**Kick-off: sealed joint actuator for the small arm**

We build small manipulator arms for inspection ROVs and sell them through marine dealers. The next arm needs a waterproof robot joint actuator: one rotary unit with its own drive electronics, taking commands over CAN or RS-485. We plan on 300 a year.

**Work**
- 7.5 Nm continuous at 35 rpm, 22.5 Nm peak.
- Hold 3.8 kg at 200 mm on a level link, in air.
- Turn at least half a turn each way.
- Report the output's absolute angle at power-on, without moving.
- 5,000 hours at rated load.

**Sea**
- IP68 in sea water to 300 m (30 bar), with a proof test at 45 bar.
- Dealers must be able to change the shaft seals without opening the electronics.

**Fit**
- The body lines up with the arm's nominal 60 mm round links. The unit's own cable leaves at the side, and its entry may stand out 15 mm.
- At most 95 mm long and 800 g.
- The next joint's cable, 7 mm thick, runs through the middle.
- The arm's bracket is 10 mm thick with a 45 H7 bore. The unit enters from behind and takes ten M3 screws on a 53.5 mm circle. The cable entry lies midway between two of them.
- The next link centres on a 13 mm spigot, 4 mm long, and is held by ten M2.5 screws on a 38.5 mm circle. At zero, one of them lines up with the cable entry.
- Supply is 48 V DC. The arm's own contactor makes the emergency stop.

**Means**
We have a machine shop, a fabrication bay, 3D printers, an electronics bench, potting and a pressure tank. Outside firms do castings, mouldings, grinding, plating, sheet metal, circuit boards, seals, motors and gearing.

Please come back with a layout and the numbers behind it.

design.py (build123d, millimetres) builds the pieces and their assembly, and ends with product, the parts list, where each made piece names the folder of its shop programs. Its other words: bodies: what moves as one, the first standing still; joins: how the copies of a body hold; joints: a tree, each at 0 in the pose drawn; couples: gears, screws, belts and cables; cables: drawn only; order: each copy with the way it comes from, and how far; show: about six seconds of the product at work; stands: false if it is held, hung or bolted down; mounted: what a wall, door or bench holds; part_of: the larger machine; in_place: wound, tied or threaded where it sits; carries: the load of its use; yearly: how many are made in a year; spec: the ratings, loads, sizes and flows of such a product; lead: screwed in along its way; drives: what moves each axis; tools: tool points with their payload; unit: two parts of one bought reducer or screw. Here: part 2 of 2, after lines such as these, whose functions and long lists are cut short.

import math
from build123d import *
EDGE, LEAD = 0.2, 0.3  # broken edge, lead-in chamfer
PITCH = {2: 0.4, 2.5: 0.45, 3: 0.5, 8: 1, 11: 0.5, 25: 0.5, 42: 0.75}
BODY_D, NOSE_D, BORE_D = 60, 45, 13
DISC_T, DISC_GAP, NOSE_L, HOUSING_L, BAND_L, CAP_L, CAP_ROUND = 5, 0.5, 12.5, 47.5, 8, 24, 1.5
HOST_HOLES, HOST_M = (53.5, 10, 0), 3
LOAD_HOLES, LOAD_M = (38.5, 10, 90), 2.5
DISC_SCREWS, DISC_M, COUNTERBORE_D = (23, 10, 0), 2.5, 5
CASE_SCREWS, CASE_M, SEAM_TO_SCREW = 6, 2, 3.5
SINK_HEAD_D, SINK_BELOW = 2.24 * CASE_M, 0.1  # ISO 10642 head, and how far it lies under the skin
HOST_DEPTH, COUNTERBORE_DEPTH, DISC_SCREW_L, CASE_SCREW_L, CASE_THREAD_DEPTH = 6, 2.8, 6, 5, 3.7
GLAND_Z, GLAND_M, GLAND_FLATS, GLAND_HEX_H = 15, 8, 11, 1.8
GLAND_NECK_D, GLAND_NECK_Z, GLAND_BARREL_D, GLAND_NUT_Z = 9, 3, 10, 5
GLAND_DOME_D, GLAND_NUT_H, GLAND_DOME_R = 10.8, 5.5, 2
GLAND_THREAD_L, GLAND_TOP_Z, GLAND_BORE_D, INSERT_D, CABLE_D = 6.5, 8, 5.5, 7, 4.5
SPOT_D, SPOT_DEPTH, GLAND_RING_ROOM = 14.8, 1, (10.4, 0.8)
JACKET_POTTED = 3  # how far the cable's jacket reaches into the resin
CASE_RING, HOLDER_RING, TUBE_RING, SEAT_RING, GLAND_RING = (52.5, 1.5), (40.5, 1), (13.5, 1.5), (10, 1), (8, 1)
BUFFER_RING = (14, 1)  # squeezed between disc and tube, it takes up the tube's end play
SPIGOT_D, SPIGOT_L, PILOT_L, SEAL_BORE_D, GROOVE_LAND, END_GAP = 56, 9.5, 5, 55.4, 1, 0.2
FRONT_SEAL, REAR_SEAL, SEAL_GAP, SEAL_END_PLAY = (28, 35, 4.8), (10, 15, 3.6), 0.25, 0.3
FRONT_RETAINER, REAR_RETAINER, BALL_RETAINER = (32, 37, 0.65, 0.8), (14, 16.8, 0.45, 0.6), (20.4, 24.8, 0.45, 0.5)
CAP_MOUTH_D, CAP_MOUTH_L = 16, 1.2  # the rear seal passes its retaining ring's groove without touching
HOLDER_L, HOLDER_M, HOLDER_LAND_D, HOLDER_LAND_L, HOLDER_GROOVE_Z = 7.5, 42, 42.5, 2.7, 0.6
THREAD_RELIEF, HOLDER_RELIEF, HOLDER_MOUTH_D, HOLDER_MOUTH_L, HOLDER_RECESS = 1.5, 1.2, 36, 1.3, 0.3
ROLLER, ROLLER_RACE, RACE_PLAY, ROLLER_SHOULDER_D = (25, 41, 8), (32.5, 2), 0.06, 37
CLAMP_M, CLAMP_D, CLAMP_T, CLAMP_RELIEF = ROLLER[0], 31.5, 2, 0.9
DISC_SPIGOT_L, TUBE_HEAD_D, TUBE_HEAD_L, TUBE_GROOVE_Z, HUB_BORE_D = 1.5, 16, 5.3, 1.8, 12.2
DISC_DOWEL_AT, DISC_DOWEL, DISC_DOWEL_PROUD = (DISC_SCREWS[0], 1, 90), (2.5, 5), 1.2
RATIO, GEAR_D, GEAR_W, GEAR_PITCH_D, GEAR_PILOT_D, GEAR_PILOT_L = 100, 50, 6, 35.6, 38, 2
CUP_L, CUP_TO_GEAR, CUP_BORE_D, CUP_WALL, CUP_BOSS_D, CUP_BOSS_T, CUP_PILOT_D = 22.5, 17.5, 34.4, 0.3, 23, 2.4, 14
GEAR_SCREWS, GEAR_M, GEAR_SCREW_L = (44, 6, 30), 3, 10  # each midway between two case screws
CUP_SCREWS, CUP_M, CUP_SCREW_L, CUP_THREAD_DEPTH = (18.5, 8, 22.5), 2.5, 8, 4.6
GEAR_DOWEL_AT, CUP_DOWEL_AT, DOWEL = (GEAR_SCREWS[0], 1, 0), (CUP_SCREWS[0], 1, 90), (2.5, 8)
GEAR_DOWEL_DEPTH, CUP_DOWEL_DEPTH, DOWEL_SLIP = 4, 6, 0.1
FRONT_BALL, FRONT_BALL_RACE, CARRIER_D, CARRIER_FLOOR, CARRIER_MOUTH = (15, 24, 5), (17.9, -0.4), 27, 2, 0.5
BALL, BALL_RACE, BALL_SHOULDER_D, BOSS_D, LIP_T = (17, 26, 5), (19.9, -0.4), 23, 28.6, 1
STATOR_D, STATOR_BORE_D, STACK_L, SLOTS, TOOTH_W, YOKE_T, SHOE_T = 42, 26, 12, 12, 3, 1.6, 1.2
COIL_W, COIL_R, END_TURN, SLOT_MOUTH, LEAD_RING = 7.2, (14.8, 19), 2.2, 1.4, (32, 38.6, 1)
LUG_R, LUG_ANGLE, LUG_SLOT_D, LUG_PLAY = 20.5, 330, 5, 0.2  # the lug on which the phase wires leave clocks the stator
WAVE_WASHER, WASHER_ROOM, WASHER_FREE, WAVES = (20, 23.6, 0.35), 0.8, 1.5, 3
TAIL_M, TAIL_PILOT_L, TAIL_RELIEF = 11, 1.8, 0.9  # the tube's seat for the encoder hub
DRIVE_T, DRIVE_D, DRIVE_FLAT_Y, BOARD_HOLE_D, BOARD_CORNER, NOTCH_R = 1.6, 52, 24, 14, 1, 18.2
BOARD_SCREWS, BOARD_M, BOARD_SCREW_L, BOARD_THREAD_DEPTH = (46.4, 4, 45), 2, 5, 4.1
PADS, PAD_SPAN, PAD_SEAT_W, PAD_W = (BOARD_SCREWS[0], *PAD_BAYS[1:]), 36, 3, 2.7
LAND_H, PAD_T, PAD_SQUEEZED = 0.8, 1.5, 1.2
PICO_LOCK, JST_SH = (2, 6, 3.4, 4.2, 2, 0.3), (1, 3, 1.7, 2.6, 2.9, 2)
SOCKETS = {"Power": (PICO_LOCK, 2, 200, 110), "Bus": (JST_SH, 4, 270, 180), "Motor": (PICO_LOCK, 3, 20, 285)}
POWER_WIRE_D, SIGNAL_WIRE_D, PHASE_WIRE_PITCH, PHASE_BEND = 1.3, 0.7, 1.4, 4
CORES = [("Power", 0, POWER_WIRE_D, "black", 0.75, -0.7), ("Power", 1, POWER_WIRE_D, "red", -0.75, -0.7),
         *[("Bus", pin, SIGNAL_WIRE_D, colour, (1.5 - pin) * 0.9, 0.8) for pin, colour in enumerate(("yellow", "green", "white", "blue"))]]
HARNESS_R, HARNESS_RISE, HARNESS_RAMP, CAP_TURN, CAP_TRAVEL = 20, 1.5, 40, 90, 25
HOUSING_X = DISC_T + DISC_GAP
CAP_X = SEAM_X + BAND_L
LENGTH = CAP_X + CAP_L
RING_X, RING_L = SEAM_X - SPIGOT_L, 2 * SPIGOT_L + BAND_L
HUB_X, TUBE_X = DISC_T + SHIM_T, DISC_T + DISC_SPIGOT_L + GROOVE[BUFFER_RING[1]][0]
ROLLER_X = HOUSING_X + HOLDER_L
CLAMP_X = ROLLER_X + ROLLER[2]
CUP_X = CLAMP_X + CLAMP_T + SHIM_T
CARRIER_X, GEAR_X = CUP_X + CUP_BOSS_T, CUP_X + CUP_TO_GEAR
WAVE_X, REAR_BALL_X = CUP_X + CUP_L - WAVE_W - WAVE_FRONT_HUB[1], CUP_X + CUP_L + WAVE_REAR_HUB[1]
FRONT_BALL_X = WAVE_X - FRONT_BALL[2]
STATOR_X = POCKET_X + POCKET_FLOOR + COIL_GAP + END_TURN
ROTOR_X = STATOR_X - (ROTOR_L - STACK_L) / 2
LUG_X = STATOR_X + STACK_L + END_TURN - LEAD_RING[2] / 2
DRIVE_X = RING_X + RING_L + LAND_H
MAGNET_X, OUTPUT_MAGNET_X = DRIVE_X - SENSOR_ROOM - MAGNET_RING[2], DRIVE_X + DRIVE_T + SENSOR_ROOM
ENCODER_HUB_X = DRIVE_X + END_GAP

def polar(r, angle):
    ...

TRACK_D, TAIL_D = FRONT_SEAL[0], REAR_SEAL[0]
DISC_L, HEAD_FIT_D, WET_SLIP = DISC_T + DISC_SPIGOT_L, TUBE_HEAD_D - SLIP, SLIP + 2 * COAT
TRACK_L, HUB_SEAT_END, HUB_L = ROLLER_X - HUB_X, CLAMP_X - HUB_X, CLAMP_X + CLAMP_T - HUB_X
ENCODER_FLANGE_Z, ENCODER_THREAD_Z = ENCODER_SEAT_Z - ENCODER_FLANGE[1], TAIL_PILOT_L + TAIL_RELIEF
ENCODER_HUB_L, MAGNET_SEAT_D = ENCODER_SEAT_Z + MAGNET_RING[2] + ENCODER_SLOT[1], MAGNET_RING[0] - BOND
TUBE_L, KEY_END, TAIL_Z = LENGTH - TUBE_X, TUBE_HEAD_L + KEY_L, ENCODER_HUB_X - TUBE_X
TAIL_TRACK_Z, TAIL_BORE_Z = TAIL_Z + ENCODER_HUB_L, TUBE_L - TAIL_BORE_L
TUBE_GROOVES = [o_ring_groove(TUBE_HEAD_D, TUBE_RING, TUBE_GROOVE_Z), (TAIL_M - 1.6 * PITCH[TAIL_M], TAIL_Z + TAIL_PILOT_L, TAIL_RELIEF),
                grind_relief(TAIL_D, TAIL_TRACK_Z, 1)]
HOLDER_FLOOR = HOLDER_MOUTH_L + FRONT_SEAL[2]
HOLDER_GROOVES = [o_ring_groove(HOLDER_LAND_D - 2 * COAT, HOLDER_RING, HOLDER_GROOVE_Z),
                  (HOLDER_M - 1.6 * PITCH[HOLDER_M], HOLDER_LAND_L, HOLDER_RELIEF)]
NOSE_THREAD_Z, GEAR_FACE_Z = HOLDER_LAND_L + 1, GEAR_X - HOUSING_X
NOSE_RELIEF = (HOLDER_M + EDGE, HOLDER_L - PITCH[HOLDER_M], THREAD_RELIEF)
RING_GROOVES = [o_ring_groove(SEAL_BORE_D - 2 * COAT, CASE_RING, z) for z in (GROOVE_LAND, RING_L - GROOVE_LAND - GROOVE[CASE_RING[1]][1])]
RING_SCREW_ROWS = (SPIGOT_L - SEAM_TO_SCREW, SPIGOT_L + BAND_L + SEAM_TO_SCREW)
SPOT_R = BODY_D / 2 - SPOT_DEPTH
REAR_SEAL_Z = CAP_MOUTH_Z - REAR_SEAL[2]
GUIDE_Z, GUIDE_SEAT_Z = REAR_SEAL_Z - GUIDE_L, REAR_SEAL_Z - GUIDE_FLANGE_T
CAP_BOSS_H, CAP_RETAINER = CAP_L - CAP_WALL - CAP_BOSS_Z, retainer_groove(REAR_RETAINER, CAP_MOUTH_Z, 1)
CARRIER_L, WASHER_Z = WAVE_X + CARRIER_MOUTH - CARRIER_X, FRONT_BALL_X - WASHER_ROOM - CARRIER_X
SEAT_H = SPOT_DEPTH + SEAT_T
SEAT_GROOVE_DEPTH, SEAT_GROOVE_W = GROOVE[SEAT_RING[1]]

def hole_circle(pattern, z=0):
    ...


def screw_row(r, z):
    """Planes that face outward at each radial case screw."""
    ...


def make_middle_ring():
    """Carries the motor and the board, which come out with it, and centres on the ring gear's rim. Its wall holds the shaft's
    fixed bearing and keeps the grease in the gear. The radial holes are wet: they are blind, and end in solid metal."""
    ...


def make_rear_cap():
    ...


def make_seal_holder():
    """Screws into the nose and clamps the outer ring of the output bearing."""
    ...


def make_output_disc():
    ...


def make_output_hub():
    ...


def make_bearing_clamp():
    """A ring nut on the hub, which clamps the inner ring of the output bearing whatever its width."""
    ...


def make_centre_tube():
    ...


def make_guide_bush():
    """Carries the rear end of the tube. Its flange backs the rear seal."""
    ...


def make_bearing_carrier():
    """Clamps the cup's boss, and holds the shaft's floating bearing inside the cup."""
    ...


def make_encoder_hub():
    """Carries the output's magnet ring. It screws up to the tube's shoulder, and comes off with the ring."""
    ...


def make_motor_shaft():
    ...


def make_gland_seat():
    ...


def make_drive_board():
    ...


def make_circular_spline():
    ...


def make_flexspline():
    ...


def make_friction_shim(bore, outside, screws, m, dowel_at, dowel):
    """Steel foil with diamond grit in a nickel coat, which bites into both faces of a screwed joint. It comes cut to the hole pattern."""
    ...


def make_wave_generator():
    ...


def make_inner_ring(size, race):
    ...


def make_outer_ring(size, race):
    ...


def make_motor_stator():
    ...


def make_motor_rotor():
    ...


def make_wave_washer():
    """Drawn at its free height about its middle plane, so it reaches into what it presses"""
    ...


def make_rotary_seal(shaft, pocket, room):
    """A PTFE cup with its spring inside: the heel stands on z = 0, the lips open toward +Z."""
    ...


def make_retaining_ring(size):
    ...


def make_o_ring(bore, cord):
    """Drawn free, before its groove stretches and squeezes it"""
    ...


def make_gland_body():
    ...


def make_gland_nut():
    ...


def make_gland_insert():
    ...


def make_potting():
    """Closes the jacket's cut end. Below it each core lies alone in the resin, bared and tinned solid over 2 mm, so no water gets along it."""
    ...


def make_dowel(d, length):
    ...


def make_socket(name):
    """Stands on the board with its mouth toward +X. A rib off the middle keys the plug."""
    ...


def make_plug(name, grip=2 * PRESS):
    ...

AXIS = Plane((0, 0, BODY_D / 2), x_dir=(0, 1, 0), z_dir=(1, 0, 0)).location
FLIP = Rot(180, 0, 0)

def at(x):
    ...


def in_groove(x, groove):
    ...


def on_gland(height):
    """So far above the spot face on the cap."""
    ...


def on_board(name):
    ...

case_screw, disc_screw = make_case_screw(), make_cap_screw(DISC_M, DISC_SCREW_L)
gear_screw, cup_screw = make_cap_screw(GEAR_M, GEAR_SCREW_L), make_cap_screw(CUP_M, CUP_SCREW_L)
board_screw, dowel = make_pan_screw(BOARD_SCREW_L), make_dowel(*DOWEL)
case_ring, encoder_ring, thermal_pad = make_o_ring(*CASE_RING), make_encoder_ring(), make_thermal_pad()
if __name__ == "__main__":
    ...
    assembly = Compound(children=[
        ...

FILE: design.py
        at(RING_X) * make_middle_ring(),  # Middle ring-1
        at(CAP_X) * make_rear_cap(),  # Rear cap-1
        *[at(RING_X) * p.location * case_screw for z in RING_SCREW_ROWS for p in screw_row(BODY_D / 2 - SINK_BELOW, z)],  # Case screw
        *[in_groove(RING_X, groove) * case_ring for groove in RING_GROOVES],  # Case O-ring
        at(HOUSING_X) * make_seal_holder(),  # Seal holder-1
        in_groove(HOUSING_X, HOLDER_GROOVES[0]) * make_o_ring(*HOLDER_RING),  # Holder O-ring-1
        at(HOUSING_X + HOLDER_FLOOR) * FLIP * make_rotary_seal(*FRONT_SEAL),  # Output seal-1
        at(HOUSING_X + HOLDER_MOUTH_L) * FLIP * make_retaining_ring(FRONT_RETAINER),  # Front retaining ring-1
        at(CAP_X + GUIDE_Z) * make_guide_bush(),  # Guide bush-1
        at(CAP_X + REAR_SEAL_Z) * make_rotary_seal(*REAR_SEAL),  # Rear seal-1
        at(CAP_X + CAP_RETAINER[1]) * make_retaining_ring(REAR_RETAINER),  # Retaining ring-1
        at(0) * make_output_disc(),  # Output disc-1
        *[AXIS * Pos(p) * FLIP * disc_screw for p in hole_circle(DISC_SCREWS, COUNTERBORE_DEPTH)],  # Disc screw
        *[AXIS * Pos(p) * make_dowel(*DISC_DOWEL) for p in hole_circle(DISC_DOWEL_AT, HUB_X - DISC_DOWEL_PROUD)],  # Disc dowel
        at(DISC_T) * make_friction_shim(TUBE_HEAD_D, TRACK_D - 2 * LEAD, DISC_SCREWS, DISC_M, DISC_DOWEL_AT, DISC_DOWEL),  # Disc shim-1
        at(HUB_X) * make_output_hub(),  # Output hub-1
        at(TUBE_X) * make_centre_tube(),  # Centre tube-1
        in_groove(TUBE_X, TUBE_GROOVES[0]) * make_o_ring(*TUBE_RING),  # Tube O-ring-1
        at((DISC_L + TUBE_X) / 2) * make_o_ring(*BUFFER_RING),  # Buffer O-ring-1
        at(ROLLER_X) * make_inner_ring(ROLLER, ROLLER_RACE),  # Output bearing inner ring-1
        at(ROLLER_X) * make_outer_ring(ROLLER, ROLLER_RACE),  # Output bearing outer ring-1
        at(CLAMP_X) * make_bearing_clamp(),  # Bearing clamp-1
        at(HUB_X + HUB_L) * make_friction_shim(CUP_PILOT_D, CUP_BOSS_D, CUP_SCREWS, CUP_M, CUP_DOWEL_AT, DOWEL),  # Cup shim-1
        at(CUP_X) * make_flexspline(),  # Flexspline-1
        at(CARRIER_X) * make_bearing_carrier(),  # Bearing carrier-1
        *[AXIS * Pos(p) * cup_screw for p in hole_circle(CUP_SCREWS, CARRIER_X + CARRIER_FLOOR)],  # Cup screw
        *[AXIS * Pos(p) * dowel for p in hole_circle(CUP_DOWEL_AT, HUB_X + HUB_L - CUP_DOWEL_DEPTH)],  # Gear dowel
        *[AXIS * Pos(p) * dowel for p in hole_circle(GEAR_DOWEL_AT, GEAR_X - GEAR_DOWEL_DEPTH)],  # Gear dowel
        at(GEAR_X) * make_circular_spline(),  # Circular spline-1
        at(WAVE_X) * make_wave_generator(),  # Wave generator-1
        *[AXIS * Pos(p) * gear_screw for p in hole_circle(GEAR_SCREWS, GEAR_X + GEAR_W)],  # Gear screw
        at(CARRIER_X + WASHER_Z) * FLIP * make_retaining_ring(BALL_RETAINER),  # Bearing retaining ring-1
        at(FRONT_BALL_X - WASHER_ROOM / 2) * make_wave_washer(),  # Wave washer-1
        at(FRONT_BALL_X) * make_motor_shaft(),  # Motor shaft-1
        at(FRONT_BALL_X) * make_inner_ring(FRONT_BALL, FRONT_BALL_RACE),  # Front bearing inner ring-1
        at(FRONT_BALL_X) * make_outer_ring(FRONT_BALL, FRONT_BALL_RACE),  # Front bearing outer ring-1
        at(REAR_BALL_X) * make_inner_ring(BALL, BALL_RACE),  # Shaft bearing inner ring-1
        at(REAR_BALL_X) * make_outer_ring(BALL, BALL_RACE),  # Shaft bearing outer ring-1
        at(STATOR_X) * make_motor_stator(),  # Motor stator-1
        at(ROTOR_X) * make_motor_rotor(),  # Motor rotor-1
        *[at(x) * encoder_ring for x in (MAGNET_X, OUTPUT_MAGNET_X)],  # Encoder ring
        at(ENCODER_HUB_X) * make_encoder_hub(),  # Encoder hub-1
        *[at(DRIVE_X - (PAD_T + PAD_SQUEEZED) / 2) * turn * thermal_pad for turn in PolarLocations(0, PADS[1])],  # Thermal pad
        at(DRIVE_X) * make_drive_board(),  # Drive board-1
        *[AXIS * Pos(p) * board_screw for p in hole_circle(BOARD_SCREWS, DRIVE_X + DRIVE_T)],  # Board screw
        on_board("Power") * make_socket("Power"),  # Power socket-1
        on_board("Power") * make_plug("Power"),  # Power plug-1
        on_board("Bus") * make_socket("Bus"),  # Bus socket-1
        on_board("Bus") * make_plug("Bus"),  # Bus plug-1
        on_board("Motor") * make_socket("Motor"),  # Motor socket-1
        on_board("Motor") * make_plug("Motor"),  # Motor plug-1
        on_gland(0) * make_gland_seat(),  # Gland seat-1
        on_gland(SEAT_GROOVE_DEPTH / 2) * make_o_ring(*SEAT_RING),  # Seat O-ring-1
        on_gland(SEAT_H + GLAND_RING_ROOM[1] / 2) * make_o_ring(*GLAND_RING),  # Gland O-ring-1
        on_gland(SEAT_H) * make_gland_body(),  # Gland body-1
        on_gland(SEAT_H + GLAND_NECK_Z) * make_gland_insert(),  # Gland insert-1
        on_gland(SEAT_H + GLAND_NUT_Z) * make_gland_nut(),  # Gland nut-1
        on_gland(SEAT_H - GLAND_THREAD_L) * make_potting(),  # Potting-1
    ])


# Words for the product's description
def copies(name, last, first=1):
    return [f"{name}-{k}" for k in range(first, last + 1)]


def made(folder, material, finish, **more):
    return {"folder": folder, "material": material, "finish": finish, **more}


def bought(name, material, finish, grams, **more):
    return {"bought": name, "material": material, "finish": finish, "grams": grams, **more}


def thread(male, d, start, end, pitch=None):
    return {"male": male, "d": d, "pitch": pitch or PITCH[d], "from": [0, 0, start], "to": [0, 0, end]}


def o_ring(size):
    return {"bought": f"ORING {size[0]}x{size[1]}", "material": "rubber NBR", "finish": "black rubber"}


def retaining_ring(bore, grams):
    return bought(f"internal retaining ring, bore {bore}, light series", STAINLESS, "stainless steel", grams, flexible=True)


def put(way, travel, *names):
    return {"put": list(names), "from": list(way), "travel": travel}


def case_screws(first):
    return [put((0, *polar(1, k * 360 / CASE_SCREWS)), 10, f"Case screw-{first + k}") for k in range(CASE_SCREWS)]


def plugs(*names):
    """Each comes down before its socket, and slides in."""
    return [{"put": [f"{name} plug-1"], "path": [[0, *polar(sum(SOCKETS[name][0][2:4]), SOCKETS[name][3])], [15, 0, 0]]} for name in names]


def wire(d, finish, *points):
    """Each point is a place and a heading, about the actuator's axis."""
    origin = AXIS.position
    return {"d": d, "finish": finish,
            "through": [["case", list((AXIS * Pos(place)).position), list((AXIS * Pos(heading)).position - origin)] for place, heading in points]}


def plug_end(name, pin):
    """Where a wire enters its plug."""
    (pitch, _, _, mouth, height, proud), pins, angle, facing = SOCKETS[name]
    entry = Vector(mouth + proud, (pin - (pins - 1) / 2) * pitch, height / 2).rotate(Axis.Z, facing)
    return Vector(*polar(HARNESS_R, angle), DRIVE_X + DRIVE_T) + entry, Vector(polar(-1, facing))


def round_axis(r, angle, x):
    return Vector(*polar(r, angle), x), Vector(polar(1, angle + 90))


def phase_wire(pin, colour):
    """From the stator's lug up through the board's notch, and over an arch to its socket. The arch rises as the plug is drawn out."""
    lug, onward = round_axis(LUG_R + (pin - 1) * PHASE_WIRE_PITCH, LUG_ANGLE, LUG_X + LEAD_RING[2])
    notch = Vector(lug.X, lug.Y, DRIVE_X + DRIVE_T)
    return wire(POWER_WIRE_D, f"{colour} plastic", (lug, ALONG), (notch, ALONG), (notch + (ALONG + onward) * PHASE_BEND, onward), plug_end("Motor", pin))


def in_gland(height, across=0, along=0):
    return Vector(across, SPOT_R + SEAT_H + height, CAP_X + GLAND_Z + along), Vector(0, -1, 0)


def cable_core(name, pin, d, colour, across, along):
    """A core of the outside cable, from the end of its jacket through the resin and round the cap's boss to its plug."""
    mouth, inward = in_gland(-GLAND_THREAD_L, across, along)
    bend = (mouth.Y ** 2 - HARNESS_R ** 2) / (2 * HARNESS_R)
    r, first = HARNESS_R - across, 90 + round(math.degrees(math.atan(bend / mouth.Y)))
    run = [round_axis(r, angle, mouth.Z + HARNESS_RISE) for angle in range(first + HARNESS_RAMP, SOCKETS[name][2] - HARNESS_RAMP, HARNESS_RAMP)]
    return wire(d, f"{colour} plastic", in_gland(JACKET_END, across, along), (mouth, inward), round_axis(r, first, mouth.Z), *run, plug_end(name, pin))


JACKET_END = GLAND_NECK_Z - JACKET_POTTED
ALUMINIUM, STAINLESS, STEEL, ACETAL = "aluminium 6061-T6", "stainless steel 316", "alloy steel 42CrMo4", "acetal (POM)"
ANODISED = "black anodised aluminium"
REDUCER = f"strain wave reducer set, size 14, full-length cup, high torque, {RATIO}:1, 10 Nm rated, 36 Nm repeated peak"
MOTOR = "frameless brushless motor 42 x 12, 48 V 65 W, 14 poles, 0.089 Nm/A, 2 ohm, 2 A rated, 5.4 A peak"
OUTPUT_BEARING = "crossed roller bearing RB2508, 25 x 41 x 8"
GLAND = "cable gland M8 x 1, stainless, 50 bar"
SERIES = {PICO_LOCK: "Molex Pico-Lock 2.0 connector 6.5 A", JST_SH: "JST SH connector 1 A"}
FRONT, REAR, ABOVE, BELOW = (-1, 0, 0), (1, 0, 0), (0, 0, 1), (0, 0, -1)
PAYLOAD_N, HOST_LINK_L = 38, 200  # the rated torque, as a weight on a level link
CENTRE, ALONG = [0, 0, BODY_D / 2], Vector(0, 0, 1)

product = {
    "name": "Waterproof robot joint actuator",
    "yearly": 300,
    "part_of": "underwater robot arm",
    "stands": False,
    "mounted": ["Front housing-1"],
    "pieces": {
        "Front housing": made("front_housing", ALUMINIUM, ANODISED, threads=[thread(False, HOLDER_M, NOSE_THREAD_Z, NOSE_RELIEF[1])]),
        "Middle ring": made("middle_ring", ALUMINIUM, ANODISED),
        "Rear cap": made("rear_cap", ALUMINIUM, ANODISED),
        "Seal holder": made("seal_holder", ALUMINIUM, ANODISED, threads=[thread(True, HOLDER_M, HOLDER_LAND_L + HOLDER_RELIEF, HOLDER_L)]),
        "Gland seat": made("gland_seat", ALUMINIUM, ANODISED),
        "Bearing carrier": made("bearing_carrier", ALUMINIUM, "aluminium"),
        "Encoder hub": made("encoder_hub", ALUMINIUM, "aluminium", threads=[thread(False, TAIL_M, ENCODER_THREAD_Z, ENCODER_HUB_L)]),
        "Output disc": made("output_disc", STAINLESS, "stainless steel"),
        "Output hub": made("output_hub", STAINLESS, "stainless steel", threads=[thread(True, CLAMP_M, HUB_SEAT_END - END_GAP, HUB_L)]),
        "Bearing clamp": made("bearing_clamp", STEEL, "blackened steel", threads=[thread(False, CLAMP_M, 0, CLAMP_T)]),
        "Centre tube": made("centre_tube", STAINLESS, "stainless steel", threads=[thread(True, TAIL_M, TAIL_Z + ENCODER_THREAD_Z, TAIL_TRACK_Z)]),
        "Guide bush": made("guide_bush", ACETAL, "white plastic"),
        "Motor shaft": made("motor_shaft", STEEL, "blackened steel"),
        "Drive board": made("drive_board", "FR4", "green plastic"),
        "Thermal pad": made("thermal_pad", "silicone", "blue rubber"),  # filled with ceramic to carry heat
        "Circular spline": bought(REDUCER, STEEL, "steel", 45),
        "Flexspline": bought(REDUCER, STEEL, "steel", 12),
        "Wave generator": bought(REDUCER, "bearing steel 100Cr6", "steel", 25),
        "Cup shim": bought("diamond-coated friction shim 14.2 x 23 x 0.1", "spring steel", "nickel", 0.2),
        "Disc shim": bought("diamond-coated friction shim 16.2 x 27.4 x 0.1, stainless", STAINLESS, "nickel", 0.3),
        "Output bearing inner ring": bought(OUTPUT_BEARING, "bearing steel 100Cr6", "steel", 24),
        "Output bearing outer ring": bought(OUTPUT_BEARING, "bearing steel 100Cr6", "steel", 26),
        "Front bearing inner ring": {"bought": "BEARING 6802"},
        "Front bearing outer ring": {"bought": "BEARING 6802"},
        "Shaft bearing inner ring": {"bought": "BEARING 6803"},
        "Shaft bearing outer ring": {"bought": "BEARING 6803"},
        "Motor stator": bought(MOTOR, "copper", "copper", 78),  # copper on electrical steel
        "Motor rotor": bought(MOTOR, "steel", "nickel", 20),  # neodymium magnets on steel
        "Encoder ring": bought("nonius magnet ring 15 x 29 x 2, 32 pole pairs, 17 bits", "steel", "blackened steel", 6),  # ferrite on steel
        "Wave washer": bought("wave washer 20 x 23.6 x 0.35, 40 N bearing preload", "spring steel", "steel", 0.3, flexible=True),
        "Output seal": bought("spring-loaded PTFE rotary shaft seal 28 x 35 x 4.5 with locking ring, 150 bar", "PTFE", "dark grey plastic", 3),
        "Rear seal": bought("spring-loaded PTFE rotary shaft seal 10 x 15 x 3.3 with locking ring, 150 bar", "PTFE", "dark grey plastic", 1),
        "Retaining ring": retaining_ring(CAP_MOUTH_D, 0.2),
        "Front retaining ring": retaining_ring(HOLDER_MOUTH_D, 1.3),
        "Bearing retaining ring": retaining_ring(FRONT_BALL[1], 0.5),
        "Case O-ring": o_ring(CASE_RING),
        "Holder O-ring": o_ring(HOLDER_RING),
        "Tube O-ring": o_ring(TUBE_RING),
        "Buffer O-ring": o_ring(BUFFER_RING),
        "Seat O-ring": o_ring(SEAT_RING),
        "Gland O-ring": o_ring(GLAND_RING),
        "Gland body": bought(GLAND, STAINLESS, "chrome", 4.5,
                             threads=[thread(True, GLAND_M, 0, -GLAND_THREAD_L), thread(True, GLAND_BARREL_D, GLAND_NECK_Z, GLAND_TOP_Z, 0.5)]),
        "Gland nut": bought(GLAND, STAINLESS, "chrome", 1.3, threads=[thread(False, GLAND_BARREL_D, 0, GLAND_TOP_Z - GLAND_NUT_Z, 0.5)]),
        "Gland insert": bought(GLAND, "rubber NBR", "black rubber", 0.2),
        "Potting": bought("polyurethane potting resin", "resin", "black plastic", 0.1),
        "Case screw": {"bought": f"ISO10642 M{CASE_M}x{CASE_SCREW_L}", "material": STAINLESS, "finish": "stainless steel"},
        "Disc screw": {"bought": f"ISO4762 M{DISC_M}x{DISC_SCREW_L}", "material": STAINLESS, "finish": "stainless steel"},
        "Cup screw": {"bought": f"ISO4762 M{CUP_M}x{CUP_SCREW_L}", "finish": "blackened steel"},
        "Gear screw": {"bought": f"ISO4762 M{GEAR_M}x{GEAR_SCREW_L}", "finish": "blackened steel"},
        "Board screw": {"bought": f"ISO7045 M{BOARD_M}x{BOARD_SCREW_L}"},
        "Gear dowel": {"bought": f"ISO2338 {DOWEL[0]}x{DOWEL[1]}"},
        "Disc dowel": {"bought": f"ISO2338 {DISC_DOWEL[0]}x{DISC_DOWEL[1]}", "material": STAINLESS, "finish": "stainless steel"},
        **{f"{name} {half}": bought(f"{SERIES[series]}, {pins} pins, keyed {half}", "PA6", finish, 0.2)  # contacts not drawn
           for name, (series, pins, _, _) in SOCKETS.items() for half, finish in (("socket", "beige plastic"), ("plug", "white plastic"))},
    },
    "bodies": {
        "case": ["Front housing-1"],
        "output": ["Output disc-1", "Output hub-1", "Centre tube-1", "Tube O-ring-1", "Output bearing inner ring-1", "Bearing clamp-1", "Flexspline-1",
                   "Disc dowel-1", "Gear dowel-1", "Disc shim-1", "Cup shim-1", *copies("Disc screw", DISC_SCREWS[1]), *copies("Cup screw", CUP_SCREWS[1]),
                   "Bearing carrier-1", "Bearing retaining ring-1", "Wave washer-1", "Front bearing outer ring-1",
                   "Buffer O-ring-1", "Encoder hub-1", "Encoder ring-2"],
        "rotor": ["Motor shaft-1", "Motor rotor-1", "Wave generator-1", "Encoder ring-1", "Front bearing inner ring-1", "Shaft bearing inner ring-1"],
    },
    "joins": [
        ["Output bearing inner ring-1", "Output hub-1", "press"],
        ["Disc dowel-1", "Output hub-1", "press"],
        ["Gear dowel-1", "Output hub-1", "press"],
        ["Gear dowel-2", "Front housing-1", "press"],
        ["Output seal-1", "Seal holder-1", "press"],
        ["Rear seal-1", "Rear cap-1", "press"],
        ["Retaining ring-1", "Rear cap-1", "snap"],
        ["Front retaining ring-1", "Seal holder-1", "snap"],
        ["Wave generator-1", "Motor shaft-1", "press"],
        ["Front bearing inner ring-1", "Motor shaft-1", "press"],  # m5; its outer ring floats against the wave washer
        ["Shaft bearing inner ring-1", "Motor shaft-1", "press"],  # m5, between the shoulder and the wave generator
        ["Shaft bearing outer ring-1", "Middle ring-1", "press"],  # C3 play; the light fit centres it
        ["Shaft bearing outer ring-1", "Middle ring-1", "glue"],  # oil-tolerant retaining compound keeps it on its lip against the gear's thrust, also when warm
        ["Bearing retaining ring-1", "Bearing carrier-1", "snap"],
        ["Motor rotor-1", "Motor shaft-1", "glue"],
        ["Encoder ring-1", "Motor shaft-1", "glue"],
        ["Encoder ring-2", "Encoder hub-1", "glue"],
        ["Motor stator-1", "Middle ring-1", "glue"],
        ["Potting-1", "Gland body-1", "glue"],
        *[[f"{name} socket-1", "Drive board-1", "solder"] for name in SOCKETS],
        *[[f"{name} plug-1", f"{name} socket-1", "press"] for name in SOCKETS],  # the two Pico-Lock plugs also latch
    ],
    "joints": [
        {"name": "output", "type": "hinge", "on": "case", "moves": "output", "at": [ROLLER_X + ROLLER[2] / 2, *CENTRE[1:]], "axis": REAR},
        {"name": "rotor", "type": "hinge", "on": "case", "moves": "rotor", "at": [STATOR_X + STACK_L / 2, *CENTRE[1:]], "axis": REAR},
    ],
    "couples": [{"follows": "rotor", "drive": "output", "ratio": -RATIO, "between": ["Wave generator-1", "Flexspline-1"], "unit": True}],
    # 0.089 Nm/A x 1.7 A x 100 x 50% after gear and seals = 7.5 Nm at 35 rpm; the drive limits the peak to 22.5 Nm.
    # With the seals' drag the gear carries 8.3 Nm of its 10 (10,000 h at 3,500 rpm); 5.4 A at 70% would give 34 Nm of its 36.
    "drives": [{"joint": "output", "by": ["Motor stator-1", "Motor rotor-1"], "rated": 7.5, "peak": 22.5, "speed": 210, "brake": False}],
    # The tool point is the middle of the disc's face. The payload is what the rated torque holds on the host's link, and "loads" has its moment.
    "tools": [{"on": "Output disc-1", "at": CENTRE, "payload_kg": 3.8}],
    # Rails: 48 V from the host's contactor, which is the emergency stop, 1.7 A rated and 5.4 A peak: gland cable, J1, fuse F1, bridge.
    #        5 V 0.3 A from the 100 V step-down converter U3, for the encoders. 3.3 V 0.15 A from U4, for processor and transceivers.
    # Motor: bridge Q1 to Q6 with gate driver U2 and three shunts, J3 (6.5 A), three phase wires.
    # Encoders: U7 under the board reads the motor's ring and U8 on top the output's, so the joint knows its angle at power-up; SPI of processor U1.
    # CAN (U5) and RS-485 (U6): J2, two pairs of the gland cable. Temperature and bus voltage are sensed on the drive board.
    # Above 54 V, or with the contactor open, the bridge brakes into the windings (14 W takes 2.6 A) and returns nothing to the rail.
    # There is no holding brake and no fan.
    "cables": [
        wire(CABLE_D, "black rubber", in_gland(GLAND_NUT_Z + GLAND_NUT_H), in_gland(JACKET_END)),  # runs on to the host
        *[cable_core(*core) for core in CORES],  # laced into one harness
        *[phase_wire(pin, colour) for pin, colour in enumerate(("yellow", "green", "blue"))],
    ],

    # Dry threads and the disc screws are set in medium threadlocker. Wet holes in aluminium are anodised, and filled with insulating paste.
    # Preloads, and what they hold against the peak of 22.5 Nm: cup screws (12.9) 1.9 kN, 70 Nm, and disc screws (A4-80) 1.2 kN, 69 Nm,
    # both on shims with a friction of 0.5; gear screws (12.9) 2.4 kN, 63 Nm at 0.2. Bearing clamp 12 Nm, seal holder 20 Nm.
    "order": [
        {"put": ["Front housing-1"]},
        put(REAR, 40, "Gear dowel-2"),
        {"group": "output", "steps": [
            {"put": ["Output hub-1"]},
            put(FRONT, 10, "Disc dowel-1"),
            put(REAR, 15, "Gear dowel-1"),
            put(REAR, 20, "Output bearing inner ring-1", "Output bearing outer ring-1"),
            put(REAR, 10, "Bearing clamp-1"),
            put(REAR, 10, "Cup shim-1"),
            put(REAR, 10, "Flexspline-1"),
            put(REAR, 30, "Bearing carrier-1"),
            put(REAR, 35, *copies("Cup screw", CUP_SCREWS[1])),
            put(REAR, 25, "Bearing retaining ring-1"),
            put(REAR, 25, "Wave washer-1")]},
        put(FRONT, 50, "@output"),
        {"group": "holder", "steps": [{"put": ["Seal holder-1"]}, put(FRONT, 10, "Holder O-ring-1")]},
        put(FRONT, 20, "@holder"),
        put(FRONT, 15, "Output seal-1"),
        put(FRONT, 10, "Front retaining ring-1"),
        put(REAR, 30, "Circular spline-1"),
        put(REAR, 35, *copies("Gear screw", GEAR_SCREWS[1])),
        {"group": "motor", "steps": [
            {"put": ["Middle ring-1"]},
            put(FRONT, 15, "Shaft bearing inner ring-1", "Shaft bearing outer ring-1"),
            put(REAR, 25, "Motor stator-1"),  # tested and plugged, its wires toward the open end
            {"group": "rotor", "steps": [{"put": ["Motor shaft-1"]}, put(REAR, 25, "Motor rotor-1"), put(REAR, 10, "Encoder ring-1")]},
            put(REAR, 45, "@rotor"),  # on an anvil under the inner ring; it presses out the same way, with all that is bonded to it
            put(FRONT, 20, "Wave generator-1"),
            put(FRONT, 10, "Front bearing inner ring-1", "Front bearing outer ring-1"),
            put(REAR, 20, *copies("Thermal pad", PADS[1])),
            {"group": "drive", "steps": [{"put": ["Drive board-1"]}, put(REAR, 10, *[f"{name} socket-1" for name in SOCKETS])]},
            put(REAR, 20, "@drive"),
            put(REAR, 20, *copies("Board screw", BOARD_SCREWS[1])),
            *plugs("Motor"),
            put(FRONT, 20, "Case O-ring-1"),
            put(REAR, 15, "Case O-ring-2")]},
        put(REAR, 30, "@motor"),  # the shaft turns slowly as the wave generator enters the greased cup; all six positions fit
        *case_screws(1),
        {"group": "tube", "steps": [{"put": ["Centre tube-1"]}, put(FRONT, 10, "Tube O-ring-1")]},
        put(FRONT, 85, "@tube"),
        put(FRONT, 10, "Buffer O-ring-1"),
        put(FRONT, 10, "Disc shim-1"),
        put(FRONT, 10, "Output disc-1"),
        put(FRONT, 15, *copies("Disc screw", DISC_SCREWS[1])),
        {"group": "encoder", "steps": [{"put": ["Encoder hub-1"]}, put(REAR, 10, "Encoder ring-2")]},
        put(REAR, 20, "@encoder"),
        {"group": "gland", "steps": [
            {"put": ["Gland body-1"]},
            put(ABOVE, 10, "Gland insert-1"),
            put(ABOVE, 10, "Gland nut-1"),
            {"put": ["Potting-1"], "in_place": "poured"}]},  # from the inner end, with the tightened insert as its floor
        {"group": "cap", "steps": [
            {"put": ["Rear cap-1"]},
            put(ABOVE, 10, "Seat O-ring-1"),
            put(ABOVE, 10, "Gland seat-1"),
            put(ABOVE, 10, "Gland O-ring-1"),
            put(ABOVE, 15, "@gland")]},
        # The cap is held back with its gland over the power socket while the plugs go in. It closes with a quarter turn,
        # which winds the harness round its boss as fast as the slack comes, so no loop is ever loose.
        *plugs("Power", "Bus"),
        {**put(REAR, CAP_TRAVEL, "@cap"), "lead": CAP_TRAVEL * 360 / CAP_TURN, "at": CENTRE},
        *case_screws(CASE_SCREWS + 1),
        put(REAR, 10, "Guide bush-1"),
        put(REAR, 10, "Rear seal-1"),
        put(REAR, 10, "Retaining ring-1"),
    ],
    "show": [{"move": {"output": 90}, "seconds": 1}, {"move": {"output": -180}, "seconds": 2.2},
             {"move": {"output": 180}, "seconds": 1.8, "steady": True}, {"move": {"output": 0}, "seconds": 1.5}],
    "carries": [{"on": ["Output disc-1"], "newtons": PAYLOAD_N}],
    "spec": {
        "size": [LENGTH, BODY_D, None], "grams": 740, "volts": 48, "ip": 68,
        "watts": 65,  # the motor's rated output; the supply gives about 80 at rated load
        "mates": [["Front housing-1", f"PCD {HOST_HOLES[0]}"], ["Output disc-1", f"PCD {LOAD_HOLES[0]}"]],
        # Peak torque, the payload on its link, and the water at 300 m: its thrust on the output between the two seals, and its pressure on the walls
        "loads": [{"joint": "output", "newton_metres": 22.5},
                  {"on": "Output disc-1", "newtons": PAYLOAD_N, "way": BELOW, "at": [0, HOST_LINK_L, BODY_D / 2]},
                  {"on": "Output disc-1", "newtons": 1610, "way": REAR, "at": CENTRE},
                  {"in": "Rear cap-1", "bar": 30}, {"in": "Front housing-1", "bar": 30}],  # it presses from outside
    },
}
